We want to build a digital mass flow controller for labs and small gas panels: it measures the flow of clean, dry air, nitrogen or argon and holds it at a set value. Figure on 4,000 a year. Users run anywhere from 1 to 40 standard L/min, on lines up to 0.4 MPa gauge, and sometimes with only 0.1 MPa to spare and the outlet open to the room. We'll proof-test at 1.5 times line pressure. If the power goes, the gas has to shut off by itself. Rooms are 0 to 50 °C.

It goes in line between two pipes with R 1/4 male ends (ISO 7-1) and is held to a plate by M4 screws from below; we drill the plate to suit. Keep it within 155 mm over the ports, 42 mm wide and 110 mm high, and under 1 kg. People lean on pipes, so allow 250 N across either port. Power is 24 V DC, which can sag 10%, and each outlet gives 300 mA. Existing cables end in a 20-way half-pitch ribbon plug whose socket has lock posts 27.4 mm apart, and plugging in can take 80 N. That cable carries power, RS-485 and an analog signal. We also need a micro-USB service port.

The user should see measured and set flow from above, plus status lights, and change the setting right there with a press of under 4 N. The top gets wiped with a damp cloth, so no open gaps around whatever you press. Once a year the inlet side gets cleaned out, and that must not mean opening up the electronics.

## Design

## What the gas and the user ask for

I size for 50 L/min and 0.5 MPa, which leaves margin over the 40 L/min and 0.4 MPa asked for. The proof pressure is 0.6 MPa. At 50 L/min, air weighs about 1.0 g/s.

The hard cases are:
- full flow with 0.1 MPa across the unit
- staying shut unpowered
- a hot coil on a sagging supply
- 250 N at a port

## Choices that set the layout

| Question | Option | Result |
|---|---|---|
| How to measure | All gas past a thermal chip | A 3 × 0.25 mm channel at 40 L/min means 890 m/s. Impossible |
| | **A small share past the chip** | Needs a steady split |
| How to split | Taps on a plain 17 mm bore | Re is about 3,300 at 40 L/min and laminar at low flow, so the split shifts |
| | **Narrow slits** | Laminar over the whole range |
| How to throttle | Motor-driven needle | Stays where it is when power fails |
| | Solenoid plunger sliding in its tube | 0.1 N of rubbing against a 1.2 N/mm spring hides 0.08 mm, a sixth of the working lift |
| | **Solenoid plunger hung on flat springs** | Nothing rubs, and a spring shuts it |
| How to enclose | One hood lowered from above | Catches on the lock posts, which stand 4 mm beyond the end |
| | **Two halves and a cap** | The ribbon socket sits at the seam |

The gas path is a low metal block with the pipe axis 12 mm above the foot. Sensor and valve stand on top, with the main board above the sensor and beside the valve, and the display board over all. A removable inlet flange opens the full 17 mm bore for cleaning. Its four M4 heads clear the fitting's hexagon, so flange and fitting come off together. Without the flange, an 8 × 33 mm opening would lie bare under the main board, so the case halves have a 1.5 mm floor there, which laps 5 mm over the body.

## Keeping the split steady

Three mesh screens spread the gas. It then enters a folded foil with 20 slits, each 0.5 × 9.95 mm and 28 mm long.

- **Reynolds number:** 1.0 g/s × 0.95 mm ÷ (99.5 mm² × 1.8e-5 Pa·s) ≈ 530.
- **Settling length:** 0.011 × 530 × 0.95 ≈ 6 mm. The taps sit 7.45 and 19.45 mm in, so entry and exit losses are not measured.
- **Drop between taps at room pressure:** 12 × 1.82e-5 × 8.4 m/s × 0.012 ÷ 0.0005² ≈ 88 Pa.

That drop drives gas through a 3 × 0.25 mm channel under the chip.

## A valve that shuts alone and opens smoothly

The orifice is 2.5 mm, with a 2.8 mm lip. The return spring is compressed 4 mm at 1.2 N/mm, which gives 4.8 N. Gas under the lip pushes 6.16 mm² × 0.6 MPa = 3.7 N at proof pressure, so the valve stays shut.

Lift is 0.6 mm, of which the rubber's 0.1 mm set takes up the first part. The opening at the stop is π × 2.5 × 0.5 = 3.9 mm². Choked flow of 1.0 g/s from 0.2 MPa absolute needs 2.1 mm² effective, a discharge coefficient of 0.54.

Two flat springs, 12 mm apart, keep the plunger 0.25 mm clear of tube and pole. At full lift the three springs ask 4.8 + 3 × 1.2 × 0.6 = 7.0 N. The plunger's nose enters a tapered cup in the pole, so that pull follows current more than lift. A brim stops the plunger with 0.8 mm of air left at the nose. The coil has 2,200 turns and is held to 0.185 A, or 407 ampere-turns. I estimate 7.6 N of pull from a hot coil, and 7.0 N with the supply 10% low.

The guide tube is non-magnetic with a 0.5 mm wall. Hoop stress at proof is 0.6 × 14 ÷ (2 × 0.5) = 8 MPa. An adjusting screw trims the preload by 0.9 N a turn.

## Pipes and plugs that get pushed

250 N at the fitting's end acts 26.8 mm from the far side of its 12 mm neck, which has a 7 mm bore: 6,700 N·mm ÷ 150 mm³ = 45 MPa, against about 170 MPa yield. The upper flange screws take about 210 N each, plus 52 N from proof pressure. The foot screws, on 36 × 22 mm, see up to about 220 N of pull each, or 260 N across when the pipe is pushed sideways.

The plug pushes on the main board, which stands on four posts 12.4 mm high. Alone, each post would see 20 N × 12.4 mm ÷ 9.5 mm³ = 26 MPa. Ribs 10 mm high join them in pairs and leave 2.4 mm free.

## A top that is pressed and wiped

A 0.25 mm film, unbroken over the keys, covers four tactile switches, each 0.1 mm below it. One 29 mm well under all four leaves the film free to give. Embossed rims mark the keys. The film, window and light guides are bonded to the cap.

## Pieces, materials and processes at 4,000 a year

| Pieces | Material | Process and what it asks |
|---|---|---|
| Flow body, inlet flange | 316L | Milled from bar; straight passages from outside faces |
| Fittings | 316L | Turned from hexagon bar; thread relief |
| Seat, stem, guide, adjusting screw, spacers, stem sleeve | 316L | Turned; seat lip lapped |
| Plunger, pole | 430 | Turned; magnetic and stainless |
| Laminar element; its sleeve | 316; 316L | Folded foil; turned and broached; brazed together |
| Guide springs | 301, 0.1 mm | Stamped |
| Return spring | 304 | Coiled |
| Plunger seal | FKM | Moulded into an undercut in the stem |
| Sensor clamp; yoke plate | 304; S235, nickel plated | Laser cut |
| Coil can, yoke ring | S235, nickel plated | Turned |
| Bobbin; winding | PBT-GF30; copper | Moulded; wound |
| Case halves, cap | PC-ABS | Moulded; even walls, 0.5° draft |
| Lamp lens | PC | Moulded |
| Light bar, window | Acrylic | Laser cut |
| Overlay; label; pad | PC; PET; foam | Embossed and routed; laser cut; die cut |
| Three boards | FR4 | Etched and reflowed |

Bought parts are the sensor cell, display, sockets, switches, mesh, O-rings, wave washers, standoffs, inserts, coil pins, nut, washer and screws.

## Order of assembly

1. Braze the foil into its sleeve and press the seat into the body.
2. Load wave washer, element, screens and spacers; fit flange and fittings.
3. Build the plunger on its stem and springs; weld pole to guide and fit the adjusting screw.
4. Load the valve, screw down the guide, then add coil and yoke and set the preload.
5. Fit the sensor with its clamp and board; leak-test.
6. Screw the main board into the front case, and that to the body; connect it.
7. Fit the finished top, close the rear case, bond on the label and calibrate.

## Check against the brief

| Target | Verdict |
|---|---|
| 40 L/min at 0.1 MPa | To be tested: the opening is sized for 50, but the coil's pull is an estimate |
| 1 L/min | To be tested: under 2 Pa between taps, less at line pressure; if the chip can't read that, the slits must be narrower |
| Air, nitrogen or argon | To be tested: argon carries heat differently, so it needs its own calibration |
| 0.4 MPa, 0.6 MPa proof | Guide tube holds at 8 MPa against 170, and screws at 52 N each, where an M3 takes over 1,000 N; the bought sensor's strength to be tested, and every unit for leaks |
| Shuts without power | Met: 4.8 N against 3.7 N at proof |
| 155 × 42 × 110 mm | Met: 138 × 37 × 98.5 mm |
| Under 1 kg | Met: about 870 g summed |
| R 1/4 ends | Met with parallel Rp 1/4 sockets; sealant on the thread |
| M4 from below | Met |
| 250 N at a port | Met: 45 MPa in the neck against 170, and at most 262 N on an M4 screw, which takes over 1,000 N even across |
| 80 N on the plug | Posts met: 20 N × 2.4 mm ÷ 8.2 mm³ = 6 MPa above the ribs, against about 50 for PC-ABS; solder joints to be tested |
| 24 V less 10%, 300 mA | Coil is held to 0.185 A; total draw and pull on low supply to be tested |
| Ribbon and USB sockets | Met; RS-485 and analog circuits to be tested |
| Readout, lights and setting on top | Met: 24.5 mm square view, three lights, four keys |
| Press under 4 N | To be tested; I expect 2.5 to 3 N |
| No gaps at the keys | Met |
| 0 to 50 °C | To be tested, mainly coil heat |
| Inlet cleaning | Met: four screws free the bore, and the floor in the case halves keeps the electronics covered |
| 4,000 a year | Processes suit it; not costed |

Weak spots that stay open:
- Magnetically poor 430 could miss full flow when hot on a low supply. A prototype must settle that corner; if it falls short, plunger and pole need an annealed solenoid grade.
- The coil may reach about 115 °C in 60 °C air when held fully open without flow. Its can stands 1.5 mm from the PC-ABS wall, which softens at about 100 °C. The wall's heat must be worked out before release; if it's too much, the case must widen or the coil current drop.
- A driver that fails on would hold the valve open. Argon or nitrogen could then suffocate someone in a small room, so the main board needs a second switch in series with the coil, which isn't in the model yet. It must open when measured flow stays above the set flow, and stay open until the supply is cut. It would trust the sensor, and its trip is still to be tested.
- A spanner's head is deeper than the 12 mm under the pipe axis, so the plate must end at the body. The drilling plan to say so is still to be drawn.

design.py (build123d, millimetres) builds the pieces and their assembly, and ends with product, the parts list, where each made piece names the folder of its shop programs. Its other words: bodies: what moves as one, the first standing still; joins: how the copies of a body hold; joints: a tree, each at 0 in the pose drawn; flexible: thin and springy; stops: copies that meet at the end of a range; springs: their two ends; order: each copy with the way it comes from, and how far; show: about six seconds of the product at work; bends: pressed aside as the other moves; in_place: wound, tied or threaded where it sits; yearly: how many are made in a year; spec: the ratings, loads, sizes and flows of such a product; harnesses: wires and cables with their ends, holds and runs, cut to length. Part 1 of 2:

FILE: design.py
"""Digital mass flow controller: 50 L/min, 0.5 MPa, 24 V. Gas runs along +x."""
from math import cos, radians, sin, tan

from build123d import *

# Outside
LENGTH, WIDTH, HEIGHT = 90, 37, 98
END, SIDE = LENGTH / 2, WIDTH / 2
WALL, DRAFT = 2, 0.5
SLOPE = tan(radians(DRAFT))
PITCH = {2: 0.4, 3: 0.5, 4: 0.7}
CLEAR = {3: 3.4, 4: 4.5}

# Inlet flange and flow body
FLANGE_T, BODY_H = 10, 24
AXIS_Z = BODY_H / 2
BODY_X, BODY_Y = FLANGE_T - END, SIDE - WALL
FLANGE_SCREWS = [(y, AXIS_Z + z) for y in (-12.5, 12.5) for z in (-7.3, 7.3)]
COUNTERBORE_D, COUNTERBORE_H = 7.6, 4.2
FOOT_HOLES = [(x, y) for x in (-18, 18) for y in (-11, 11)]  # M4, from below
LOW_SCREW_X, LOW_SCREW_Z = 28.5, 8.5
TAP_FLANGE, TAP_TOP, TAP_SIDE, TAP_FOOT = 5.3, 5.8, 4.8, 6
GLAND_D, GLAND_H = 21, 1.15  # room for a face O-ring 18 x 1.5, squeezed 23%
FACE_RING, PORT_RING, STEM_RING = (18, 1.5), (12, 2), (3, 1)

# Fittings: ISO 7-1 ports, in which an R 1/4 end seals on the thread
HEX_AF, FITTING_L, COLLAR_D, COLLAR_L, FITTING_BORE = 17, 24, 16.8, 4.5, 7
PIPE_D, PIPE_PITCH = 13.157, 1.337
PIPE_MOUTH, PIPE_L, PIPE_DRILL, PIPE_DRILL_L = 13.4, 14, 11.45, 16.5  # depths
STUD_D, STUD_PITCH, STUD_L, STUD_DRILL = 14.29, 1.411, 9.5, 12.9  # 9/16-18 UNF O-ring stud
NECK_D, NECK_L, PORT_GLAND_D, PORT_MOUTH, PORT_TAP = 12, 2.8, 15, 15.6, 11.7

# Screens, laminar element and bypass
SCREENS, INLET_BORE, SCREEN_T, SPACER_L, SPACER_BORE = 3, 17, 0.35, 4, 15
SCREEN_D = INLET_BORE - 0.1
WAVE_D, WAVE_BORE, WAVE_T, WAVE_H = 16.6, 14, 0.25, 1  # it presses at any height from 0.6 to 1.4, and so takes up a stack's scatter
FOIL_T, FOIL_PITCH, FOIL_H, FOIL_WALLS = 0.05, 0.55, 10, 21
FOIL_SPAN = (FOIL_WALLS - 1) * FOIL_PITCH
ELEMENT_D, ELEMENT_L, DUCT_W, DUCT_H, GALLERY_D, GALLERY_W = INLET_BORE - 0.05, 28, FOIL_SPAN + 0.1, FOIL_H + 0.05, 16, 2
ELEMENT_X = BODY_X + SCREENS * (SCREEN_T + SPACER_L)
INLET_L = ELEMENT_X + ELEMENT_L + WAVE_H - BODY_X
PLENUM_D, PLENUM_L, PASSAGE_D = 14, INLET_L + 2, 6
SENSOR_X, BYPASS_SPAN, BYPASS_D, BYPASS_L, CHANNEL_W, CHANNEL_H, GROOVE_W = -8.5, 12, 1.6, 5, 3, 0.25, 2
GALLERIES = [SENSOR_X + s * BYPASS_SPAN / 2 - ELEMENT_X for s in (-1, 1)]

# Sensor
CELL_D, CELL_RIM, CELL_BOSS, CELL_H, CELL_PIN_L, CELL_KEY = 24, 1, 14, 4, 13, 12.5
CELL_POCKET, CELL_DEPTH = CELL_D + 0.2, CELL_RIM - 0.05  # the rim stands proud, so the clamp nips it
CELL_PINS = [(2 * k - 5, 0) for k in range(6)]
CLAMP_L, CLAMP_W, CLAMP_T, CLAMP_R, CLAMP_BORE = 31, 32, 4, 3, 14.5
CLAMP_SCREWS, SENSOR_POSTS = [(x, y) for x in (-11, 11) for y in (-11.5, 11.5)], [(-11.5, 0), (11.5, 0)]
POST_H, POST_STUD, POST_TAP, SENSOR_ARM = 5, 3, 3.5, 15.5
CELL_Z = BODY_H - CELL_DEPTH
CLAMP_TOP = CELL_Z + CELL_RIM + CLAMP_T
SENSOR_BOARD_Z = CLAMP_TOP + POST_H

# Valve, shut without current; heights count from the top of the body
VALVE_X, LIFT, TIGHT, PLAY = 24, 0.6, 0.03, 0.03
CHAMBER_D, CHAMBER_H, DRAIN_D, DRAIN_X = 17, 4, 4, VALVE_X + 6
OUTLET_L = END - DRAIN_X + 1
ORIFICE, LIP_D, SEAT_D, SEAT_H, SEAT_SHANK, SEAT_SHANK_L = 2.5, 2.8, 7, 2.5, 5, 4
SEAT_PILOT, SEAT_MOUTH, SEAT_REAMED = SEAT_SHANK - 0.2, SEAT_SHANK + 0.4, BODY_H - AXIS_Z - 1
SEAL_D, SEAL_ROOT, SEAL_T, SEAL_SET = 5, 5.6, 1, 0.1  # 75 Shore A; the spring sinks the lip in by SEAL_SET
STEM_Z, HEAD_D, STEM_D = SEAT_H - CHAMBER_H - SEAL_SET, 7, 5
LEAF_D, LEAF_T, LEAF_SPAN, LEAF_Z = CHAMBER_D - PLAY, 0.1, 12, WAVE_H + SPACER_L - CHAMBER_H  # the two flat guide springs
SPIRAL_R, SPIRAL_RISE, SPIRAL_SWEEP, SPIRAL_W = 3.9, 3.25, 200, 0.5
PLUNGER_Z = LEAF_Z + LEAF_SPAN + 2 * LEAF_T
GUIDE_BORE, GUIDE_D, CUP_D, CUP_L, AIR_GAP = 14, 15, 12.2, 1.4, 0.25
GUIDE_FLANGE_D, GUIDE_FLANGE_T, HUB_D, HUB_TOP = 32, 3, 20, 16
GUIDE_SCREWS = [(x, y) for x in (-9.2, 9.2) for y in (-9.2, 9.2)]
PLUNGER_D, PLUNGER_L, NOSE_D, NOSE_L = GUIDE_BORE - 2 * AIR_GAP, 16.8, CUP_D - 2 * AIR_GAP, 1.5
BRIM_D, BRIM_TOP, RECESS_D, RECESS_L = 15, 1.2, STEM_D + 0.2, 1
STOP_Z, STOP_D = PLUNGER_Z + BRIM_TOP + LIFT, BRIM_D + 0.6
POLE_Z = PLUNGER_Z + PLUNGER_L + CUP_L
GUIDE_TOP = POLE_Z + 1
SPRING_BORE, SPRING_D, SPRING_WIRE, SPRING_L, SPRING_Z = 4.5, 4.2, 0.5, 14, PLUNGER_Z + 6
CAN_D, CAN_BORE, CAN_L, YOKE_T, YOKE_BORE = 30, 28, 26, 4, 13
RING_BORE, RING_L = GUIDE_D + 0.1, 8  # the yoke ring is long and close, as the flux has to cross the guide's wall there
COIL_Z = HUB_TOP + RING_L
YOKE_Z = COIL_Z + CAN_L
WASHER_Z, WASHER_D, WASHER_T = YOKE_Z + YOKE_T, 18, 1.6
NUT_Z = WASHER_Z + WASHER_T
NUT_D, NUT_PITCH, NUT_AF, NUT_T = 10, 1, 14, 3
POLE_TOP, POLE_SHOULDER, POLE_RELIEF, POLE_NECK = NUT_Z + NUT_T + 1.6, WASHER_Z - 0.8, WASHER_Z + 0.8, 8.6
TRIM_D, TRIM_PITCH, TRIM_THREAD, TRIM_TAP, TRIM_L = 6, 0.75, 8, 14, 27
TRIM_STEM, TRIM_GROOVE_Z, TRIM_GROOVE_W, TRIM_SLOT = SPRING_BORE - 0.1, 5, 1.4, 1
BOBBIN_D, BOBBIN_BORE, BOBBIN_L, BOBBIN_T, BARREL_D, WINDING_D = CAN_BORE - 0.3, GUIDE_D + 0.3, CAN_L - 0.2, 1.1, 17.2, 27.4
LUG_W, LUG_R, LUG_H, LEAD_SPAN, LEAD_SLOT, LEAD_D = 10, 10.4, 1.8, 6.6, 1, 0.4
PIN_D, PIN_L, PIN_Z = 1, 6, BOBBIN_L - 0.5
COIL_PINS = [(x, 12) for x in (-1.5, 1.5)]

# Case
EDGE_R, FILM_T, LABEL_T, CAP_T = 1.8, 0.25, 0.3, 2.3
CAP_TOP = HEIGHT - FILM_T
CAP_Z = CAP_TOP - CAP_T
TOP_SCREW_X, TOP_SCREW_Z = 38.5, 91.5
CASE_SCREWS = [(s * x, z) for x, z in ((LOW_SCREW_X, LOW_SCREW_Z), (TOP_SCREW_X, TOP_SCREW_Z)) for s in (-1, 1)]
SINK_D, SUNK = 6, 0.25
SKIRT_GAP = 0.1
FLOOR_T, FLOOR_LAP = 1.5, 5  # it keeps the case shut while the inlet flange is off
LIP_T, LIP_H = 0.95, 1.5  # lap of the seam
PANEL_W, PANEL_H, PANEL_Z, PANEL_DEPTH = 28, 42, 61, 0.5
EAR_W, EAR_T, INSERT_D = 8, 4, 4
BOSS_D, PILOT_D, PILOT_L = 4.4, 1.75, 6.9
RIB_T, RIB_H = 1.2, 10

# Sockets: 20-way half-pitch ribbon (MDR) and micro-USB B
SOCKET_Y, SOCKET_Z, SOCKET_W, SOCKET_H, SOCKET_L, LOCK_SPAN = 6.1, 63.5, 11.6, 33, 12, 27.4
SOCKET_X = -END + 0.8
SOCKET_PINS = [(10.2 - 1.9 * (k % 2) - 3.8 * row, 1.27 * (k - 4.5)) for row in (0, 1) for k in range(10)]
BOARD_LOCKS, LOCK_HOLE = [(8.6, s * LOCK_SPAN / 2) for s in (-1, 1)], 2
USB_X, USB_Z, USB_W, USB_H, USB_L = -END + 1, 47, 7.5, 2.5, 5.6

# Face of the top
SCREEN_X, VIEW, PANE, PANE_T = -13, 24.5, 27, 1
LCD_L, LCD_W, LCD_T, LCD_X = 31, 28, 2.8, SCREEN_X + 1
PAD, PAD_T, PAD_R, PAD_X = 18, 4, 1, SCREEN_X - 2  # foam, drawn free; the display squeezes it 25%
BAR_X, BAR_T, BAR_SPANS, BAR_END = -32, 2.5, [(-13, 8.5), (11, 13)], 15
LAMP_AT, LAMP_D, LAMP_HOLE = (19, 10.5), 4.8, 5.1
WINDOWS = [(SCREEN_X, 0, VIEW, VIEW), *((BAR_X, (low + high) / 2, BAR_T + 0.4, high - low + 0.4) for low, high in BAR_SPANS)]
WINDOW_R = 0.55
KEY_X, KEY_STEP, KEY_D, KEY_HOLE, KEY_PROUD, KEY_TRAVEL = 29, 8.3, 9, 5, 0.5, 0.25
KEYS = [(KEY_X - KEY_STEP, 0), (KEY_X, KEY_STEP), (KEY_X + KEY_STEP, 0), (KEY_X, -KEY_STEP)]
SWITCH_H, BUTTON_D, KEY_PLAY, WELL_D, WELL_H, LAMP_LAND = 8, 3.5, 0.1, 29, 0.5, 8

# Boards
BOARD_T, BOARD_HOLE, LEAD_HOLE = 1.6, 2.4, 0.7
MAIN_Y, MAIN_X, MAIN_Z = -4.1, (-42.5, 7.5), (37.5, 84.5)
POSTS_X, POSTS_Z = (-28.5, 4), (41, 81)
MAIN_SCREWS = [(x, z) for x in POSTS_X for z in POSTS_Z]
USB_Y = MAIN_Y - USB_H / 2
DISPLAY_TOP, DISPLAY_L, DISPLAY_W = CAP_TOP - KEY_PLAY - SWITCH_H, 84, 31
DISPLAY_Z, LAMP_Z = DISPLAY_TOP - BOARD_T, DISPLAY_TOP + 0.4
DISPLAY_SCREWS = [(-38.5, 0), (9, -11), (9, 11), (KEY_X, 0)]

UP, DOWN = (Align.CENTER, Align.CENTER, Align.MIN), (Align.CENTER, Align.CENTER, Align.MAX)


def facing(at, out):
    """A place whose z axis points along out."""
    return Plane(at, x_dir=(0, 1, 0) if out[0] else (1, 0, 0), z_dir=out).location


def half_section(*corners):
    """Half section of a round piece, from (diameter, z) corners."""
    with BuildSketch(Plane.XZ) as section:
        with BuildLine():
            Polyline([(d / 2, z) for d, z in corners], close=True)
        make_face()
    return section.sketch


def drill(d, depth):
    """A blind hole with its 140 degree point, at the current places."""
    with BuildPart() as hole:
        revolve(half_section((0, 0), (d, 0), (d, -depth), (0, -depth - d / 2 * tan(radians(20)))))
    add(hole.part, mode=Mode.SUBTRACT)


def groove(root, low, high):
    revolve(half_section((root, low), (3 * root, low), (3 * root, high), (root, high)), mode=Mode.SUBTRACT)


def core_depth(depth, pitch):
    return round(depth + 1.6 * pitch, 1)


def tube(d, bore, length):
    with BuildPart() as ring:
        Cylinder(d / 2, length, align=UP)
        Hole(bore / 2)
    return ring.part


def tap(d, depth):
    Hole(d / 2, depth)
    drill(d - PITCH[d], core_depth(depth, PITCH[d]))


# ---------------------------------------------------------------- gas path

def make_flow_body():
    with BuildPart() as body:
        with Locations(((BODY_X + END) / 2, 0)):
            Box(END - BODY_X, 2 * BODY_Y, BODY_H, align=UP)
        with Locations(facing((BODY_X, 0, AXIS_Z), (-1, 0, 0))):  # inlet bore
            Hole(GLAND_D / 2, GLAND_H)
            Hole(INLET_BORE / 2, INLET_L)
            drill(PLENUM_D, PLENUM_L)
            drill(PASSAGE_D, VALVE_X - BODY_X)
        with Locations(facing((END, 0, AXIS_Z), (1, 0, 0))):  # outlet port
            CounterSinkHole(PORT_GLAND_D / 2, PORT_MOUTH / 2, NECK_L, 60)
            Hole(STUD_D / 2, PORT_TAP)
            drill(STUD_DRILL, core_depth(PORT_TAP, STUD_PITCH))
            drill(PASSAGE_D, OUTLET_L)
        with Locations((VALVE_X, 0, BODY_H)):  # valve chamber
            Hole(GLAND_D / 2, GLAND_H)
            Hole(CHAMBER_D / 2, CHAMBER_H)
            Hole(SEAT_SHANK / 2, SEAT_REAMED)
            drill(SEAT_PILOT, BODY_H - AXIS_Z)
            with Locations((0, 0, -CHAMBER_H)):
                CounterSinkHole(SEAT_SHANK / 2, SEAT_MOUTH / 2, 1, 90)
        with Locations((DRAIN_X, 0, BODY_H)):
            drill(DRAIN_D, BODY_H - AXIS_Z)
        with Locations((SENSOR_X, 0, BODY_H)):  # sensor pocket and taps
            Hole(CELL_POCKET / 2, CELL_DEPTH)
            with GridLocations(BYPASS_SPAN, 0, 2, 1):
                drill(BYPASS_D, BYPASS_L)
        floor = Plane(origin=(SENSOR_X, 0, CELL_Z))
        with BuildSketch(floor):  # notch for the cell's key
            SlotCenterPoint((-CELL_KEY / 2, 0), (0, 0), CHANNEL_W)
        extrude(amount=CELL_DEPTH, mode=Mode.SUBTRACT)
        with BuildSketch(floor):  # bypass channel
            SlotCenterToCenter(BYPASS_SPAN, CHANNEL_W)
        extrude(amount=-CHANNEL_H, mode=Mode.SUBTRACT)
        with BuildSketch(floor):  # seal groove
            Circle(GLAND_D / 2)
            Circle(GLAND_D / 2 - GROOVE_W, mode=Mode.SUBTRACT)
        extrude(amount=-GLAND_H, mode=Mode.SUBTRACT)
        with Locations([facing((BODY_X, y, z), (-1, 0, 0)) for y, z in FLANGE_SCREWS]):
            tap(4, TAP_FLANGE)
        with Locations([(VALVE_X + x, y, BODY_H) for x, y in GUIDE_SCREWS] + [(SENSOR_X + x, y, BODY_H) for x, y in CLAMP_SCREWS]):
            tap(3, TAP_TOP)
        with Locations([facing((x, s * BODY_Y, z), (0, s, 0)) for x, z in CASE_SCREWS[:2] for s in (-1, 1)]):
            tap(3, TAP_SIDE)
        with Locations([facing((x, y, 0), (0, 0, -1)) for x, y in FOOT_HOLES]):
            tap(4, TAP_FOOT)
    return body.part


def make_inlet_flange():
    with BuildPart() as flange:
        Box(WIDTH, BODY_H, FLANGE_T, align=DOWN)
        CounterSinkHole(PORT_GLAND_D / 2, PORT_MOUTH / 2, NECK_L, 60)
        Hole(STUD_D / 2)
        with Locations([(y, z - AXIS_Z) for y, z in FLANGE_SCREWS]):
            CounterBoreHole(CLEAR[4] / 2, COUNTERBORE_D / 2, COUNTERBORE_H)
    return flange.part


HEX_BEVEL = 1.6 * tan(radians(30))
FITTING_STUD = [(STUD_D - 2, -STUD_L), (STUD_D, 1 - STUD_L), (STUD_D, 0), (COLLAR_D, 0), (COLLAR_D, COLLAR_L), (COLLAR_D + 3.2, COLLAR_L + HEX_BEVEL)]
FITTING_MOUTH = [(COLLAR_D, FITTING_L), (COLLAR_D + 3.2, FITTING_L - HEX_BEVEL)]


def make_fitting():
    with BuildPart() as fitting:
        revolve(half_section((0, -STUD_L), *FITTING_STUD, *reversed(FITTING_MOUTH), (0, FITTING_L)))
        with BuildSketch():
            RegularPolygon(HEX_AF / 2, 6, major_radius=False)
        extrude(amount=FITTING_L, both=True, mode=Mode.INTERSECT)
        groove(NECK_D, -NECK_L, 0)
        Hole(FITTING_BORE / 2)
        with Locations((0, 0, FITTING_L)):
            CounterSinkHole(PIPE_D / 2, PIPE_MOUTH / 2, PIPE_L, 90)
            drill(PIPE_DRILL, PIPE_DRILL_L)
    return fitting.part


def make_spacer_ring():
    return tube(SCREEN_D, SPACER_BORE, SPACER_L)


def make_screen():
    with BuildPart() as screen:
        with BuildSketch():
            Circle(SCREEN_D / 2)
            with Locations([p for p in GridLocations(2, 2, 7, 7) if p.position.length < 6.5]):
                Rectangle(1.6, 1.6, mode=Mode.SUBTRACT)
        extrude(amount=SCREEN_T)
    return screen.part


def make_laminar_element():
    """Folded foil, 20 slits of 0.5. At 50 L/min Re is 530 and the flow has settled after 6 mm; both taps lie beyond, 88 Pa apart."""
    with BuildPart() as element:
        with Locations([(k * FOIL_PITCH, ELEMENT_L / 2) for k in range(FOIL_WALLS)]):
            Box(FOIL_T, ELEMENT_L, FOIL_H, align=UP)
        with Locations([((k - 0.5) * FOIL_PITCH, ELEMENT_L / 2, k % 2 * (FOIL_H - FOIL_T)) for k in range(1, FOIL_WALLS)]):  # crests
            Box(FOIL_PITCH, ELEMENT_L, FOIL_T, align=UP)
    return element.part


SLEEVE_OUTLINE = [(ELEMENT_D - 0.6, ELEMENT_L), (ELEMENT_D, ELEMENT_L - 0.3), (ELEMENT_D, 0)]


def make_element_sleeve():
    """It slides into the body. Its two galleries lead to the sensor's taps, however it is turned."""
    with BuildPart() as sleeve:
        revolve(half_section((0, ELEMENT_L), *SLEEVE_OUTLINE, (0, 0)))
        Box(DUCT_W, DUCT_H, ELEMENT_L, align=UP, mode=Mode.SUBTRACT)
        for z in GALLERIES:
            groove(GALLERY_D, z - GALLERY_W / 2, z + GALLERY_W / 2)
            with Locations(facing((0, 0, z), (0, 1, 0))):
                Hole(BYPASS_D / 2)
    return sleeve.part


def make_sensor_cell():
    """The chip lies flush in its underside; the key on its rim points upstream."""
    with BuildPart() as cell:
        with BuildSketch():
            Circle(CELL_D / 2)
            SlotCenterPoint((-CELL_KEY / 2, 0), (0, 0), CHANNEL_W - 0.2)
        extrude(amount=CELL_RIM)
        Cylinder(CELL_BOSS / 2, CELL_H, align=UP)
        with Locations(CELL_PINS):
            Cylinder(0.25, CELL_PIN_L, align=UP)
    return cell.part


def clamp_blank():
    with BuildPart() as blank:
        with BuildSketch():
            RectangleRounded(CLAMP_L, CLAMP_W, CLAMP_R)
        extrude(amount=CLAMP_T)
        Hole(CLAMP_BORE / 2)
        with Locations(CLAMP_SCREWS):
            Hole(CLEAR[3] / 2)
    return blank.part


def make_sensor_clamp():
    with BuildPart() as clamp:
        add(clamp_blank())
        with Locations(SENSOR_POSTS):  # M2
            Hole(1)
    return clamp.part


# ---------------------------------------------------------------- valve

SEAT_FOOT = [(SEAT_SHANK - 0.4, -SEAT_SHANK_L), (SEAT_SHANK + TIGHT, 0.6 - SEAT_SHANK_L), (SEAT_SHANK + TIGHT, 0), (SEAT_D, 0)]
SEAT_CONE = [(LIP_D, SEAT_H), (LIP_D + 1.6, SEAT_H / 2), (SEAT_D, SEAT_H / 2)]  # a hollow punch presses it in by the flat round the cone


def make_valve_seat():
    with BuildPart() as seat:
        revolve(half_section((0, -SEAT_SHANK_L), *SEAT_FOOT, *reversed(SEAT_CONE), (0, SEAT_H)))
        Hole(ORIFICE / 2)
    return seat.part


def make_plunger_seal():
    """Vulcanised into the undercut pocket of the stem."""
    with BuildPart() as seal:
        revolve(half_section((0, 0), (SEAL_D, 0), (SEAL_D, SEAL_T / 2), (SEAL_ROOT, SEAL_T / 2), (SEAL_ROOT, SEAL_T), (0, SEAL_T)))
    return seal.part


STEM_L, STEM_STEP, HEAD_L = SPRING_Z - STEM_Z, PLUNGER_Z + RECESS_L / 2 - STEM_Z, LEAF_Z - STEM_Z
STEM_OUTLINE = [(SPRING_BORE - 0.3, STEM_L), (SPRING_BORE + TIGHT, STEM_L - 0.6), (SPRING_BORE + TIGHT, STEM_STEP + 0.3), (STEM_D - PLAY, STEM_STEP),
                (STEM_D - PLAY, HEAD_L), (HEAD_D, HEAD_L), (HEAD_D, 0)]


def make_valve_stem():
    with BuildPart() as stem:
        revolve(half_section((0, STEM_L), *STEM_OUTLINE, (0, 0)))
        add(make_plunger_seal(), mode=Mode.SUBTRACT)
    return stem.part


def spiral_slots():
    points = [Vector(SPIRAL_R + SPIRAL_RISE * k / 4, 0).rotate(Axis.Z, SPIRAL_SWEEP * k / 4) for k in range(5)]
    with BuildLine() as spiral:
        inner = ThreePointArc(points[:3])
        TangentArc(inner @ 1, points[-1], tangent=inner % 1)
    with BuildSketch() as slots:
        with PolarLocations(0, 3):
            SlotArc(spiral.wire(), SPIRAL_W)
    return slots.sketch


def make_guide_spring():
    """Three spiral arms: 1.2 N/mm along the axis and 800 N/mm across it. A pair, both the same way up, carries the plunger clear of tube and pole."""
    slots = spiral_slots()
    with BuildPart() as spring:
        add(tube(LEAF_D, STEM_D, LEAF_T))
        extrude(slots, LEAF_T, both=True, mode=Mode.SUBTRACT)
    return spring.part


def make_spring_spacer():
    return tube(LEAF_D, SPACER_BORE, LEAF_SPAN)


def make_stem_sleeve():
    return tube(HEAD_D, STEM_D, LEAF_SPAN)


PLUNGER_OUTLINE = [(NOSE_D, PLUNGER_L), (NOSE_D, PLUNGER_L - NOSE_L), (PLUNGER_D - 0.6, PLUNGER_L - NOSE_L), (PLUNGER_D, PLUNGER_L - NOSE_L - 0.3),
                   (PLUNGER_D, BRIM_TOP), (BRIM_D, BRIM_TOP)]
PLUNGER_FOOT = [(HEAD_D, 0), (HEAD_D, 0.4), (BRIM_D, 0.4)]


def make_plunger():
    """Pressed on the stem, it clamps the hubs of both guide springs; its brim is the lift stop."""
    with BuildPart() as plunger:
        revolve(half_section((0, PLUNGER_L), *PLUNGER_OUTLINE, *reversed(PLUNGER_FOOT), (0, 0)))
        Hole(SPRING_BORE / 2)
        Hole(RECESS_D / 2, RECESS_L)
    return plunger.part


GUIDE_TUBE = [(GUIDE_D, GUIDE_TOP), (GUIDE_D, HUB_TOP), (HUB_D, HUB_TOP), (HUB_D, GUIDE_FLANGE_T), (GUIDE_FLANGE_D, GUIDE_FLANGE_T)]
GUIDE_STOP = [(CHAMBER_D + 0.4, 0), (CHAMBER_D, 0.3), (CHAMBER_D, PLUNGER_Z), (STOP_D, PLUNGER_Z), (STOP_D, STOP_Z), (GUIDE_BORE, STOP_Z)]


def make_valve_guide():
    with BuildPart() as guide:
        revolve(half_section((GUIDE_BORE, GUIDE_TOP), *GUIDE_TUBE, (GUIDE_FLANGE_D, 0), *GUIDE_STOP))
        with Locations(GUIDE_SCREWS):
            Hole(CLEAR[3] / 2)
    return guide.part


POLE_STUD = [(NUT_D - 1.4, POLE_TOP), (NUT_D, POLE_TOP - 0.7), (NUT_D, POLE_SHOULDER),
             (YOKE_BORE - 0.2, POLE_SHOULDER), (YOKE_BORE - 0.2, YOKE_Z - 0.4), (GUIDE_D, YOKE_Z - 0.4)]
POLE_SPIGOT = [(CUP_D + 0.8, POLE_Z - CUP_L), (GUIDE_BORE - PLAY, POLE_Z), (GUIDE_BORE - PLAY, GUIDE_TOP), (GUIDE_D, GUIDE_TOP)]
LEAD_IN_Z = POLE_TOP - core_depth(TRIM_TAP, TRIM_PITCH)
POLE_LEAD_IN = [(TRIM_D - TRIM_PITCH, LEAD_IN_Z), (SPRING_BORE, LEAD_IN_Z - 1)]  # eases the stem's O-ring into its bore


def make_pole():
    """The fixed pole. Its tapered cup takes the plunger's nose, so the pull follows the current rather than the lift."""
    with BuildPart() as pole:
        revolve(half_section((0, POLE_TOP), *POLE_STUD, *reversed(POLE_SPIGOT), (0, POLE_Z - CUP_L)))
        groove(POLE_NECK, POLE_SHOULDER, POLE_RELIEF)
        Hole(SPRING_BORE / 2, POLE_TOP)
        Hole(CUP_D / 2, POLE_Z)
        with Locations((0, 0, POLE_TOP)):
            Hole(TRIM_D / 2, TRIM_TAP)
        revolve(half_section((0, POLE_TOP), (TRIM_D - TRIM_PITCH, POLE_TOP), *POLE_LEAD_IN, (0, POLE_Z)), mode=Mode.SUBTRACT)
    return pole.part


TRIM_OUTLINE = [(TRIM_STEM - 0.4, 0), (TRIM_STEM, 0.4), (TRIM_STEM, TRIM_L - TRIM_THREAD - 0.3), (TRIM_D, TRIM_L - TRIM_THREAD + 0.5), (TRIM_D, TRIM_L)]


def make_adjusting_screw():
    """Sets the spring's preload, 0.9 N a turn, and is then locked with thread sealant."""
    with BuildPart() as screw:
        revolve(half_section((0, 0), *TRIM_OUTLINE, (0, TRIM_L)))
        groove(STEM_RING[0], TRIM_GROOVE_Z, TRIM_GROOVE_Z + TRIM_GROOVE_W)
        with Locations((0, 0, TRIM_L)):
            Box(TRIM_D, TRIM_SLOT, TRIM_SLOT, align=DOWN, mode=Mode.SUBTRACT)
    return screw.part


def make_return_spring():
    return tube(SPRING_D, SPRING_D - 2 * SPRING_WIRE, SPRING_L)


def lead_slots():
    """They take the wire's start and end through flange and lug to the pins, clear of can and yoke."""
    with BuildPart() as slots:
        with Locations((0, BARREL_D / 2 - 0.4, BOBBIN_L - BOBBIN_T)), GridLocations(LEAD_SPAN, 0, 2, 1):
            Box(LEAD_SLOT, (BOBBIN_D - BARREL_D) / 2 + 1, BOBBIN_T + LUG_H, align=(Align.CENTER, Align.MIN, Align.MIN))
    return slots.part


def make_bobbin():
    rim = BOBBIN_T - 0.1
    with BuildPart() as bobbin:
        revolve(half_section((BOBBIN_BORE + BOBBIN_L * SLOPE, 0), (BOBBIN_D, 0), (BOBBIN_D, rim), (BARREL_D, BOBBIN_T), (BARREL_D, BOBBIN_L - BOBBIN_T),
                             (BOBBIN_D, BOBBIN_L - rim), (BOBBIN_D, BOBBIN_L), (BOBBIN_BORE + BOBBIN_L * SLOPE, BOBBIN_L), (BOBBIN_BORE, BOBBIN_L / 2)))
        with BuildSketch(Plane.XY.offset(BOBBIN_L)):  # the lug carries the pins and keys into the yoke plate
            with Locations((0, LUG_R)):
                Rectangle(LUG_W, BOBBIN_D, align=(Align.CENTER, Align.MIN))
            Circle(BOBBIN_D / 2, mode=Mode.INTERSECT)
        extrude(amount=LUG_H)
        add(lead_slots(), mode=Mode.SUBTRACT)
        with Locations([(x, y, PIN_Z) for x, y in COIL_PINS]):
            Cylinder(PIN_D / 2, PIN_L, align=UP, mode=Mode.SUBTRACT)
    return bobbin.part


def make_winding():
    """Its two ends, twisted threefold, rise through the bobbin's slots and are wrapped round the pins."""
    length, wrap = BOBBIN_L - 2 * BOBBIN_T, BOBBIN_T + LUG_H + 0.6
    with BuildPart() as winding:
        add(tube(WINDING_D, BARREL_D, length))
        for side, (x, y) in zip((-1, 1), COIL_PINS):
            with Locations((side * LEAD_SPAN / 2, y, length)):
                Cylinder(LEAD_D / 2, wrap + LEAD_D, align=UP)
            with Locations(facing((x, y, length + wrap), (side, 0, 0))):
                Cylinder(LEAD_D / 2 - 0.05, LEAD_SPAN / 2 - abs(x), align=UP)
            with Locations((x, y, length + wrap)):
                Cylinder(PIN_D / 2 + LEAD_D, 2 * LEAD_D)
                Hole(PIN_D / 2, 2 * LEAD_D)
    return winding.part


def make_coil_pin():
    with BuildPart() as pin:
        Cylinder(PIN_D / 2, PIN_L, align=UP)
    return pin.part


def make_coil_can():
    return tube(CAN_D, CAN_BORE, CAN_L)


def make_yoke_ring():
    return tube(CAN_D, RING_BORE, RING_L)


def make_yoke_plate():
    with BuildPart() as plate:
        with BuildSketch():
            Circle(CAN_D / 2)
            Circle(YOKE_BORE / 2, mode=Mode.SUBTRACT)
            with Locations((0, LUG_R - 0.3)):
                RectangleRounded(LUG_W + 0.6, CAN_D, 0.5, align=(Align.CENTER, Align.MIN), mode=Mode.SUBTRACT)
        extrude(amount=YOKE_T)
    return plate.part


# ---------------------------------------------------------------- case

def case_room(side):
    """The room inside one case half; side is -1 at the front and 1 at the rear."""
    with BuildPart() as room:
        with BuildSketch(Plane.XZ):
            with Locations((0, HEIGHT / 2)):
                Rectangle(LENGTH - 2 * WALL, 2 * HEIGHT)
        extrude(amount=-side * BODY_Y, taper=DRAFT)
        fillet(room.edges().filter_by(Axis.Z).sort_by(lambda e: abs(e.center().Y))[-2:], 0.5)
        with BuildSketch(Plane.XZ):  # the flow body runs out under the outlet end
            with Locations((0, BODY_H + 0.3)):
                Rectangle(LENGTH, HEIGHT / 2, align=(Align.MIN, Align.MAX))
        extrude(amount=-side * BODY_Y, taper=DRAFT)
    return room.part


def seam_lap(play):
    """The rear half's lip, or with play the front half's rebate; it pauses at the socket panel."""
    spans = [(1, BODY_H, CAP_Z), (-1, BODY_H, PANEL_Z - PANEL_H / 2), (-1, PANEL_Z + PANEL_H / 2, CAP_Z)]
    with BuildPart() as lap:
        for end, low, high in spans:
            with Locations((end * (END - WALL + LIP_T / 2), 0, (low + high) / 2)):
                Box(LIP_T + 2 * play, LIP_H + play, high - low - 4 + 4 * play, align=(Align.CENTER, Align.MAX, Align.CENTER))
    return lap.part


def panel_recess(side):
    """The label's recess in the inlet end, with the socket opening of that half."""
    with BuildPart() as recess:
        with BuildSketch(Plane.YZ.offset(PANEL_DEPTH - END)):
            with Locations((side * PANEL_W / 4, PANEL_Z)):
                Rectangle(PANEL_W / 2, PANEL_H)
        extrude(amount=-END)
        with BuildSketch(Plane.YZ.offset(-END)):
            if side > 0:
                with Locations((SOCKET_Y, SOCKET_Z)):
                    Rectangle(2 * SOCKET_Y, SOCKET_H + 0.6)
            else:
                with Locations((USB_Y, USB_Z)):
                    RectangleRounded(USB_H + 0.6, USB_W + 0.6, 0.8)
        extrude(amount=WALL + 0.5)
    return recess.part


def case_half(side):
    with BuildPart() as half:
        with BuildSketch(Plane.XZ):
            with Locations((0, BODY_H)):
                Rectangle(LENGTH, CAP_Z - BODY_H, align=(Align.CENTER, Align.MIN))
        extrude(amount=-side * SIDE, taper=DRAFT)
        fillet(half.edges().filter_by(Axis.Z).sort_by(lambda e: abs(e.center().Y))[-2:], EDGE_R)
        with Locations((BODY_X + SKIRT_GAP, side * (SIDE - WALL / 2), SKIRT_GAP)):  # skirt over the flow body
            Box(END - BODY_X - 2 * SKIRT_GAP, WALL, BODY_H + SKIRT_GAP, align=(Align.MIN, Align.CENTER, Align.MIN))
        add(case_room(side), mode=Mode.SUBTRACT)
        add(panel_recess(side), mode=Mode.SUBTRACT)
        with BuildSketch(Plane.XZ.offset(-side * BODY_Y)):  # floor over the inlet flange and the edge of the flow body
            with Locations((WALL / 2 - END, BODY_H + 2 * SKIRT_GAP)):
                Rectangle(FLANGE_T - WALL / 2 + FLOOR_LAP, FLOOR_T, align=(Align.MIN, Align.MIN))
        extrude(amount=side * BODY_Y, taper=DRAFT)
        with Locations([facing((x, side * SIDE, z), (0, side, 0)) for x, z in CASE_SCREWS]):
            CounterSinkHole(CLEAR[3] / 2, SINK_D / 2, WALL, 90)
    return half.part


def board_post(high):
    """z = 0 is the face that the board lies on."""
    lean = 2 * high * SLOPE
    with BuildPart() as post:
        revolve(half_section((PILOT_D, 0), (BOSS_D, 0), (BOSS_D + lean, -high), (PILOT_D - lean, -high)))
    return post.part


def make_front_case():
    with BuildPart() as case:
        add(case_half(-1))
        add(seam_lap(0.1), mode=Mode.SUBTRACT)
        with Locations([facing((x, MAIN_Y, z), (0, 1, 0)) for x, z in MAIN_SCREWS]):  # posts for the main board
            add(board_post(BODY_Y + MAIN_Y))
        with BuildSketch(Plane.XZ.offset(BODY_Y)):  # ribs from post to post take the push of the plug
            with Locations([(sum(POSTS_X) / 2, z) for z in POSTS_Z]):
                Rectangle(POSTS_X[1] - POSTS_X[0] - BOARD_HOLE, RIB_T)
        extrude(amount=-RIB_H, taper=DRAFT)
    return case.part


def make_rear_case():
    with BuildPart() as case:
        add(case_half(1))
        add(seam_lap(0))
    return case.part


def top_openings():
    with BuildSketch() as openings:
        for x, y, length, width in WINDOWS:
            with Locations((x, y)):
                RectangleRounded(length, width, WINDOW_R)
        with Locations(LAMP_AT):
            Circle(LAMP_HOLE / 2)
    return openings.sketch


def insert_places():
    return [facing((x, s * BODY_Y, z), (0, s, 0)) for s in (-1, 1) for x, z in CASE_SCREWS[2:]]


def make_top_cap():
    under = Plane.XY.offset(CAP_Z)
    with BuildPart() as cap:
        with BuildSketch(under):
            RectangleRounded(LENGTH, WIDTH, 0.8)
            add(top_openings(), mode=Mode.SUBTRACT)
            with Locations(KEYS):
                Circle(KEY_HOLE / 2, mode=Mode.SUBTRACT)
        extrude(amount=CAP_T)
        with BuildSketch(Plane.XY.offset(CAP_TOP)):  # one well under all keys, over which the film is free to give
            with Locations((KEY_X, 0)):
                Circle(WELL_D / 2)
            with Locations(LAMP_AT):
                Circle(LAMP_LAND / 2, mode=Mode.SUBTRACT)
        extrude(amount=-WELL_H, mode=Mode.SUBTRACT)
        with Locations((SCREEN_X, 0, CAP_TOP)):
            Box(PANE + 0.4, PANE + 0.4, PANE_T, align=DOWN, mode=Mode.SUBTRACT)
        with BuildSketch(under):  # ears for the case screws
            with GridLocations(2 * TOP_SCREW_X, 2 * BODY_Y - EAR_T, 2, 2):
                Rectangle(EAR_W - 0.4, EAR_T)
        extrude(amount=-EAR_W, taper=DRAFT)
        with Locations(insert_places()):
            Hole(INSERT_D / 2, EAR_T)
        with BuildSketch(under):  # ribs round three sides of the display
            with Locations((LCD_X - 1, 0)):
                Rectangle(LCD_L + 0.6, LCD_W + 2.6)
            with Locations((LCD_X, 0)):
                Rectangle(LCD_L + 0.4, LCD_W + 0.4, mode=Mode.SUBTRACT)
        extrude(amount=-2.5)
        with Locations([facing((x, y, DISPLAY_TOP), (0, 0, -1)) for x, y in DISPLAY_SCREWS]):  # posts for the display board
            add(board_post(CAP_Z - DISPLAY_TOP))
            Hole(PILOT_D / 2 - 0.1, PILOT_L)
    return cap.part


def key_rim():
    with BuildPart() as rim:
        revolve(half_section((KEY_D - 2.6, 0), (KEY_D - 1.4, KEY_PROUD), (KEY_D - 0.4, KEY_PROUD), (KEY_D + 0.8, 0)))
    return rim.part


def make_overlay():
    """The film is whole over the switches. Each key is an embossed rim, inside which it gives to a finger."""
    rim = key_rim()
    with BuildPart() as overlay:
        with BuildSketch():
            RectangleRounded(LENGTH - 0.4, WIDTH - 0.4, 0.6)
            add(top_openings(), mode=Mode.SUBTRACT)
        extrude(amount=FILM_T)
        with Locations(KEYS):
            with Locations((0, 0, FILM_T)):
                add(rim)
            add(rim, mode=Mode.SUBTRACT)
    return overlay.part


def make_socket_label():
    with BuildPart() as label:
        with BuildSketch():
            RectangleRounded(PANEL_W - 0.4, PANEL_H - 0.4, 0.5)
            with Locations((SOCKET_Y, SOCKET_Z - PANEL_Z)):
                Rectangle(2 * SOCKET_Y, SOCKET_H + 0.6, mode=Mode.SUBTRACT)
            with Locations((USB_Y, USB_Z - PANEL_Z)):
                RectangleRounded(USB_H + 0.6, USB_W + 0.6, 0.8, mode=Mode.SUBTRACT)
        extrude(amount=LABEL_T)
    return label.part


def make_window():
    with BuildPart() as window:
        Box(PANE, PANE, PANE_T, align=UP)
    return window.part


def make_display_pad():
    with BuildPart() as pad:
        with BuildSketch():
            RectangleRounded(PAD, PAD, PAD_R)
        extrude(amount=PAD_T)
    return pad.part


def make_light_bar():
    """Bonded under the cap, over its lamps; the bar and the small lamp reach through the top."""
    shoulder, top, bridge = CAP_Z - LAMP_Z, HEIGHT - LAMP_Z, 1.5
    foot = (Align.MIN, Align.MIN)
    with BuildPart() as bar:
        with BuildSketch():
            Rectangle(2 * BAR_END, shoulder, align=(Align.CENTER, Align.MIN))
            Rectangle(2 * (BAR_END - bridge), bridge, align=(Align.CENTER, Align.MIN), mode=Mode.SUBTRACT)
            for low, high in BAR_SPANS:
                with Locations((low, shoulder)):
                    Rectangle(high - low, top - shoulder, align=foot)
            with Locations((BAR_SPANS[0][1], 2 * bridge)):
                Rectangle(BAR_SPANS[1][0] - BAR_SPANS[0][1], top, align=foot, mode=Mode.SUBTRACT)
        extrude(amount=BAR_T)
    return bar.part


def make_lamp_lens():
    shoulder, top = CAP_Z - LAMP_Z, HEIGHT - LAMP_Z
    with BuildPart() as lens:
        revolve(half_section((4, 0), (LAMP_D + 1.4, 0), (LAMP_D + 1.4, 1), (LAMP_D + 1.2, shoulder), (LAMP_D, shoulder), (LAMP_D - 0.1, top),
                             (0, top), (0, top - 1.3), (2.4, top - 1.3)))
    return lens.part


# ---------------------------------------------------------------- boards

def make_main_board():
    """x as in the product; y runs down it."""
    with BuildPart() as board:
        with BuildSketch():
            with Locations((sum(MAIN_X) / 2, -sum(MAIN_Z) / 2)):
                RectangleRounded(MAIN_X[1] - MAIN_X[0], MAIN_Z[1] - MAIN_Z[0], 1)
        extrude(amount=BOARD_T)
        with Locations([(x, -z) for x, z in MAIN_SCREWS]):
            Hole(BOARD_HOLE / 2)
        with Locations([(SOCKET_X + x, -SOCKET_Z - z) for x, z in SOCKET_PINS]):
            Hole(LEAD_HOLE / 2)
        with Locations([(SOCKET_X + x, -SOCKET_Z - z) for x, z in BOARD_LOCKS]):
            Hole(LOCK_HOLE / 2)
    return board.part


def make_display_board():
    with BuildPart() as board:
        with BuildSketch() as outline:
            Rectangle(DISPLAY_L, 2 * (BODY_Y - EAR_T - 1))
            Rectangle(2 * (TOP_SCREW_X - EAR_W / 2 - 0.5), DISPLAY_W)
            fillet(outline.vertices(), 1)
        extrude(amount=BOARD_T)
        with Locations(DISPLAY_SCREWS):
            Hole(BOARD_HOLE / 2)
    return board.part


def make_sensor_board():
    """A cross, so that the clamp's four screws pass it."""
    with BuildPart() as board:
        with BuildSketch() as outline:
            Rectangle(CLAMP_L - 1, SENSOR_ARM)
            Rectangle(SENSOR_ARM, CLAMP_W - 1)
            fillet(outline.vertices(), 1)
        extrude(amount=BOARD_T)
        with Locations(SENSOR_POSTS):
            Hole(BOARD_HOLE / 2)
        with Locations(CELL_PINS):
            Hole(LEAD_HOLE / 2)
    return board.part


# ---------------------------------------------------------------- bought parts

def make_display():
    drop = CAP_Z - LCD_T - DISPLAY_TOP + 0.3
    with BuildPart() as display:
        Box(LCD_L, LCD_W, LCD_T, align=UP)
        with BuildSketch(Plane.XZ):  # flex tail, folded under and soldered to the board
            with Locations((LCD_L / 2, 0.3 - drop / 2)):
                Circle(drop / 2)
                Circle(drop / 2 - 0.15, mode=Mode.SUBTRACT)
                Rectangle(drop, drop, align=(Align.MAX, Align.CENTER), mode=Mode.SUBTRACT)
            with Locations((LCD_L / 2, 0.3 - drop)):
                Rectangle(5, 0.15, align=(Align.MAX, Align.MIN))
        extrude(amount=4.5, both=True)
    return display.part


def make_socket_housing():
    """The socket's parts face -x; x = 0 is the front of the housing."""
    board = MAIN_Y + BOARD_T - SOCKET_Y
    inward = (Align.MIN, Align.CENTER, Align.CENTER)
    with BuildPart() as housing:
        Box(3, SOCKET_W, SOCKET_H, align=inward)
        with Locations((2, board, 0)):
            Box(SOCKET_L - 2, 3.5 - board, SOCKET_H - 2.4, align=(Align.MIN, Align.MIN, Align.CENTER))
        Box(4.5, 1.8, 13.2, align=(Align.MAX, Align.CENTER, Align.CENTER))  # tongue
        with Locations([(-2, y, z) for _, z in SOCKET_PINS[:10] for y in (-0.9, 0.9)]):
            Box(4, 0.3, 0.6)  # contacts
        with Locations([facing((x, board, z), (0, -1, 0)) for x, z in SOCKET_PINS]):
            Cylinder(0.22, 2.8, align=UP)
        with Locations([facing((x, board, z), (0, -1, 0)) for x, z in BOARD_LOCKS]):
            Cylinder(LOCK_HOLE / 2 - 0.1, 2.8, align=UP)
    return housing.part


def make_socket_shell():
    with BuildPart() as shell:
        with BuildSketch(Plane.YZ) as mouth:
            Trapezoid(17.6, 6, 75, rotation=-90)
            fillet(mouth.vertices(), 1.2)
            offset(amount=-0.45, mode=Mode.SUBTRACT)
        extrude(amount=-5)
    return shell.part


def make_lock_post():
    with BuildPart() as post:
        Cylinder(2.3, 3.8, align=UP)
        with Locations((0, 3)):
            Box(6.6, 1.8, 4.8, align=UP)  # latch block
        with Locations((0, 2.4, 4)):
            Box(6.6, 1.6, 0.8, align=UP)
        with Locations((0, 0, 3.8)):
            Cylinder(1.25, 3.3, align=DOWN, mode=Mode.SUBTRACT)
    return post.part


def make_usb_socket():
    with BuildPart() as socket:
        with BuildSketch(Plane.YZ) as outline:
            Rectangle(USB_H, USB_W)
            chamfer(outline.vertices().group_by(Axis.X)[-1], 0.9)
        extrude(amount=USB_L)
        with BuildSketch(Plane.YZ):
            add(outline.sketch_local)
            offset(amount=-0.3)
            with Locations((-0.3, 0)):
                Rectangle(0.6, 5, mode=Mode.SUBTRACT)  # tongue
        extrude(amount=3.5, mode=Mode.SUBTRACT)
    return socket.part


def make_switch_body():
    with BuildPart() as body:
        Box(6, 6, 3.1, align=UP)
        Box(5.7, 5.7, 3.5, align=UP)  # steel cover
        with GridLocations(4.56, 4.56, 2, 2):
            Cylinder(0.42, 3.7, align=UP)
        with Locations((0, 0, 3.5)):
            Hole(BUTTON_D / 2 + 0.1, 1.3)
        with BuildSketch(Plane.XZ.offset(-2.25), Plane.XZ.offset(2.25)):  # legs
            Polygon((2.7, 1), (3.4, 1), (3.4, 0), (4.5, 0), (4.5, 0.3), (3.7, 0.3), (3.7, 1.3), (2.7, 1.3), align=None)
            mirror(about=Plane.YZ)
        extrude(amount=0.35, both=True)
    return body.part


def make_switch_button():
    with BuildPart() as button:
        with Locations((0, 0, SWITCH_H)):
            Cylinder(BUTTON_D / 2, SWITCH_H - 2.7, align=DOWN)
        chamfer(button.edges().sort_by(Axis.Z)[-1], 0.15)
    return button.part


def make_o_ring(bore, cord):
    with BuildPart() as ring:
        Torus((bore + cord) / 2, cord / 2)
    return ring.part


def shank(d, length, point):
    return [(d, point - length), (d - 2 * min(point, 0.4 * d), -length), (0, -length)]


def cross_recess(span, top):
    with BuildPart() as recess:
        with Locations((0, 0, top)):
            Box(span, span / 4.5, span / 2, align=DOWN)
            Box(span / 4.5, span, span / 2, align=DOWN)
            Cone(span / 6, span / 2, span / 2, align=DOWN, mode=Mode.INTERSECT)
    return recess.part


def make_cap_screw(d, length, head, key):
    with BuildPart() as screw:
        revolve(half_section((0, d), (0.9 * head, d), (head, 0.9 * d), (head, 0), (d, 0), *shank(d, length, 0.12 * d)))
        with BuildSketch(Plane.XY.offset(d)):
            RegularPolygon(key / 2, 6, major_radius=False)
        extrude(amount=-0.55 * d, mode=Mode.SUBTRACT)
    return screw.part


def make_pan_screw(d, length, head, high, point):
    with BuildPart() as screw:
        revolve(half_section((0, high), (0.6 * head, high), (head, 0.5 * high), (head, 0), (d, 0), *shank(d, length, point)))
        add(cross_recess(head / 2, high), mode=Mode.SUBTRACT)
    return screw.part


def make_case_screw():
    head = SINK_D - 2 * SUNK
    with BuildPart() as screw:
        revolve(half_section((0, 0), (head, 0), (head, -SUNK), (3, -1.5), *shank(3, 6, 0.3)))
        add(cross_recess(3.2, 0), mode=Mode.SUBTRACT)
    return screw.part


def make_insert():
    with BuildPart() as insert:
        Cylinder(INSERT_D / 2, EAR_T, align=DOWN)
        Hole(1.5)
    return insert.part


def make_standoff():
    with BuildPart() as standoff:
        Cylinder(2.36, POST_H, align=UP)
        chamfer(standoff.edges().filter_by(GeomType.CIRCLE), 0.32)
        with BuildSketch():
            RegularPolygon(2, 6, major_radius=False, rotation=30)
        extrude(amount=POST_H, mode=Mode.INTERSECT)
        revolve(half_section((0, 0), (2, 0), *shank(2, POST_STUD, 0.24)))
        groove(1.5, -0.6, 0)
        with Locations((0, 0, POST_H)):
            Hole(1, POST_TAP)
    return standoff.part


def make_wave_washer():
    rise = (WAVE_H - WAVE_T) / 2
    rims = [Edge.make_spline([(d / 2 * cos(a), d / 2 * sin(a), rise + rise * cos(3 * a)) for a in map(radians, range(0, 360, 10))], periodic=True)
            for d in (WAVE_BORE, WAVE_D)]
    with BuildPart() as washer:
        extrude(Face.make_surface_from_curves(*rims), WAVE_T, dir=(0, 0, 1))
    return washer.part


def make_coil_washer():
    return tube(WASHER_D, NUT_D + 0.5, WASHER_T)


def make_coil_nut():
    with BuildPart() as nut:
        revolve(half_section((0, 0), (NUT_AF + 2.3, 0), (NUT_AF + 2.3, NUT_T - 0.7), (NUT_AF - 0.3, NUT_T), (0, NUT_T)))
        with BuildSketch():
            RegularPolygon(NUT_AF / 2, 6, major_radius=False)
        extrude(amount=NUT_T, mode=Mode.INTERSECT)
        Hole(NUT_D / 2)
    return nut.part


def on_valve(z, x=0, y=0):
    return [VALVE_X + x, y, BODY_H + z]

if __name__ == "__main__":
    fitting, screen, spacer, wave, leaf = make_fitting(), make_screen(), make_spacer_ring(), make_wave_washer(), make_guide_spring()
    face_ring, port_ring = make_o_ring(*FACE_RING), make_o_ring(*PORT_RING)
    flange_screw, cap_screw, case_screw = make_cap_screw(4, 10, 7, 3), make_cap_screw(3, 8, 5.5, 2.5), make_case_screw()
    pan_screw, board_screw = make_pan_screw(2, 4, 4, 1.6, 0.24), make_pan_screw(2.2, 8, 4.2, 1.8, 1.8)
    INLET, OUTLET = (-1, 0, 0), (1, 0, 0)
    stack = [BODY_X + SPACER_L + k * (SPACER_L + SCREEN_T) for k in reversed(range(SCREENS))]
    assembly = Compound(children=[
        Location() * make_flow_body(),  # Flow body-1
        facing((-END, 0, AXIS_Z), INLET) * make_inlet_flange(),  # Inlet flange-1
        facing((-END, 0, AXIS_Z), INLET) * Rot(Z=30) * fitting,  # Fitting-1
        facing((END, 0, AXIS_Z), OUTLET) * fitting,  # Fitting-2
        *[facing((s * (END - NECK_L / 2), 0, AXIS_Z), OUTLET) * port_ring for s in (-1, 1)],  # Port O-ring
        *[facing((COUNTERBORE_H - END, y, z), INLET) * flange_screw for y, z in FLANGE_SCREWS],  # Flange screw
        facing((BODY_X + GLAND_H / 2, 0, AXIS_Z), INLET) * face_ring,  # Face O-ring-1
        *[facing((x, 0, AXIS_Z), OUTLET) * screen for x in stack],  # Screen
        *[facing((x, 0, AXIS_Z), INLET) * spacer for x in stack],  # Spacer ring
        facing((ELEMENT_X, 0, AXIS_Z), OUTLET) * make_element_sleeve(),  # Element sleeve-1
        Pos(ELEMENT_X, FOIL_SPAN / 2, AXIS_Z - FOIL_H / 2) * Rot(Z=-90) * make_laminar_element(),  # Laminar element-1
        facing((ELEMENT_X + ELEMENT_L, 0, AXIS_Z), OUTLET) * wave,  # Wave washer-1
        Pos(SENSOR_X, 0, CELL_Z - GLAND_H / 2) * face_ring,  # Face O-ring-2
        Pos(SENSOR_X, 0, CELL_Z) * make_sensor_cell(),  # Sensor cell-1
        Pos(SENSOR_X, 0, CELL_Z + CELL_RIM) * make_sensor_clamp(),  # Sensor clamp-1
        *[Pos(SENSOR_X + x, y, CLAMP_TOP) * cap_screw for x, y in CLAMP_SCREWS],  # Cap screw
        *[Pos(SENSOR_X + x, y, CLAMP_TOP) * make_standoff() for x, y in SENSOR_POSTS],  # Standoff
        Pos(SENSOR_X, 0, SENSOR_BOARD_Z) * make_sensor_board(),  # Sensor board-1
        *[Pos(SENSOR_X + x, y, SENSOR_BOARD_Z + BOARD_T) * pan_screw for x, y in SENSOR_POSTS],  # Pan screw
        Pos(on_valve(-CHAMBER_H)) * make_valve_seat(),  # Valve seat-1
        Pos(on_valve(-CHAMBER_H)) * wave,  # Wave washer-2
        Pos(on_valve(WAVE_H - CHAMBER_H)) * spacer,  # Spacer ring-4
        Pos(on_valve(STEM_Z)) * make_valve_stem(),  # Valve stem-1
        Pos(on_valve(STEM_Z)) * make_plunger_seal(),  # Plunger seal-1
        *[Pos(on_valve(z)) * leaf for z in (LEAF_Z, PLUNGER_Z - LEAF_T)],  # Guide spring
        Pos(on_valve(LEAF_Z + LEAF_T)) * make_stem_sleeve(),  # Stem sleeve-1
        Pos(on_valve(LEAF_Z + LEAF_T)) * make_spring_spacer(),  # Spring spacer-1
        Pos(on_valve(PLUNGER_Z)) * make_plunger(),  # Plunger-1
        Pos(on_valve(SPRING_Z)) * make_return_spring(),  # Return spring-1
        Pos(on_valve(-GLAND_H / 2)) * face_ring,  # Face O-ring-3
        Pos(on_valve(0)) * make_valve_guide(),  # Valve guide-1
        *[Pos(on_valve(GUIDE_FLANGE_T, x, y)) * cap_screw for x, y in GUIDE_SCREWS],  # Cap screw
        Pos(on_valve(0)) * make_pole(),  # Pole-1
        Pos(on_valve(SPRING_Z + SPRING_L)) * make_adjusting_screw(),  # Adjusting screw-1
        Pos(on_valve(SPRING_Z + SPRING_L + TRIM_GROOVE_Z + TRIM_GROOVE_W / 2)) * make_o_ring(*STEM_RING),  # Stem O-ring-1
        Pos(on_valve(HUB_TOP)) * make_yoke_ring(),  # Yoke ring-1
        Pos(on_valve(YOKE_Z)) * make_yoke_plate(),  # Yoke plate-1
        Pos(on_valve(COIL_Z)) * make_bobbin(),  # Bobbin-1
        Pos(on_valve(COIL_Z + BOBBIN_T)) * make_winding(),  # Winding-1
        *[Pos(on_valve(COIL_Z + PIN_Z, x, y)) * make_coil_pin() for x, y in COIL_PINS],  # Coil pin
        Pos(on_valve(COIL_Z)) * make_coil_can(),  # Coil can-1
        Pos(on_valve(WASHER_Z)) * make_coil_washer(),  # Coil washer-1
        Pos(on_valve(NUT_Z)) * make_coil_nut(),  # Coil nut-1
        Location() * make_front_case(),  # Front case-1
        Location() * make_rear_case(),  # Rear case-1
        *[facing((x, s * SIDE, z), (0, s, 0)) * case_screw for s in (-1, 1) for x, z in CASE_SCREWS],  # Case screw
        Plane.YZ.location * Pos(0, PANEL_Z, PANEL_DEPTH - LABEL_T - END) * make_socket_label(),  # Socket label-1
        facing((0, MAIN_Y, 0), (0, 1, 0)) * make_main_board(),  # Main board-1
        *[facing((x, MAIN_Y + BOARD_T, z), (0, 1, 0)) * board_screw for x, z in MAIN_SCREWS],  # Board screw
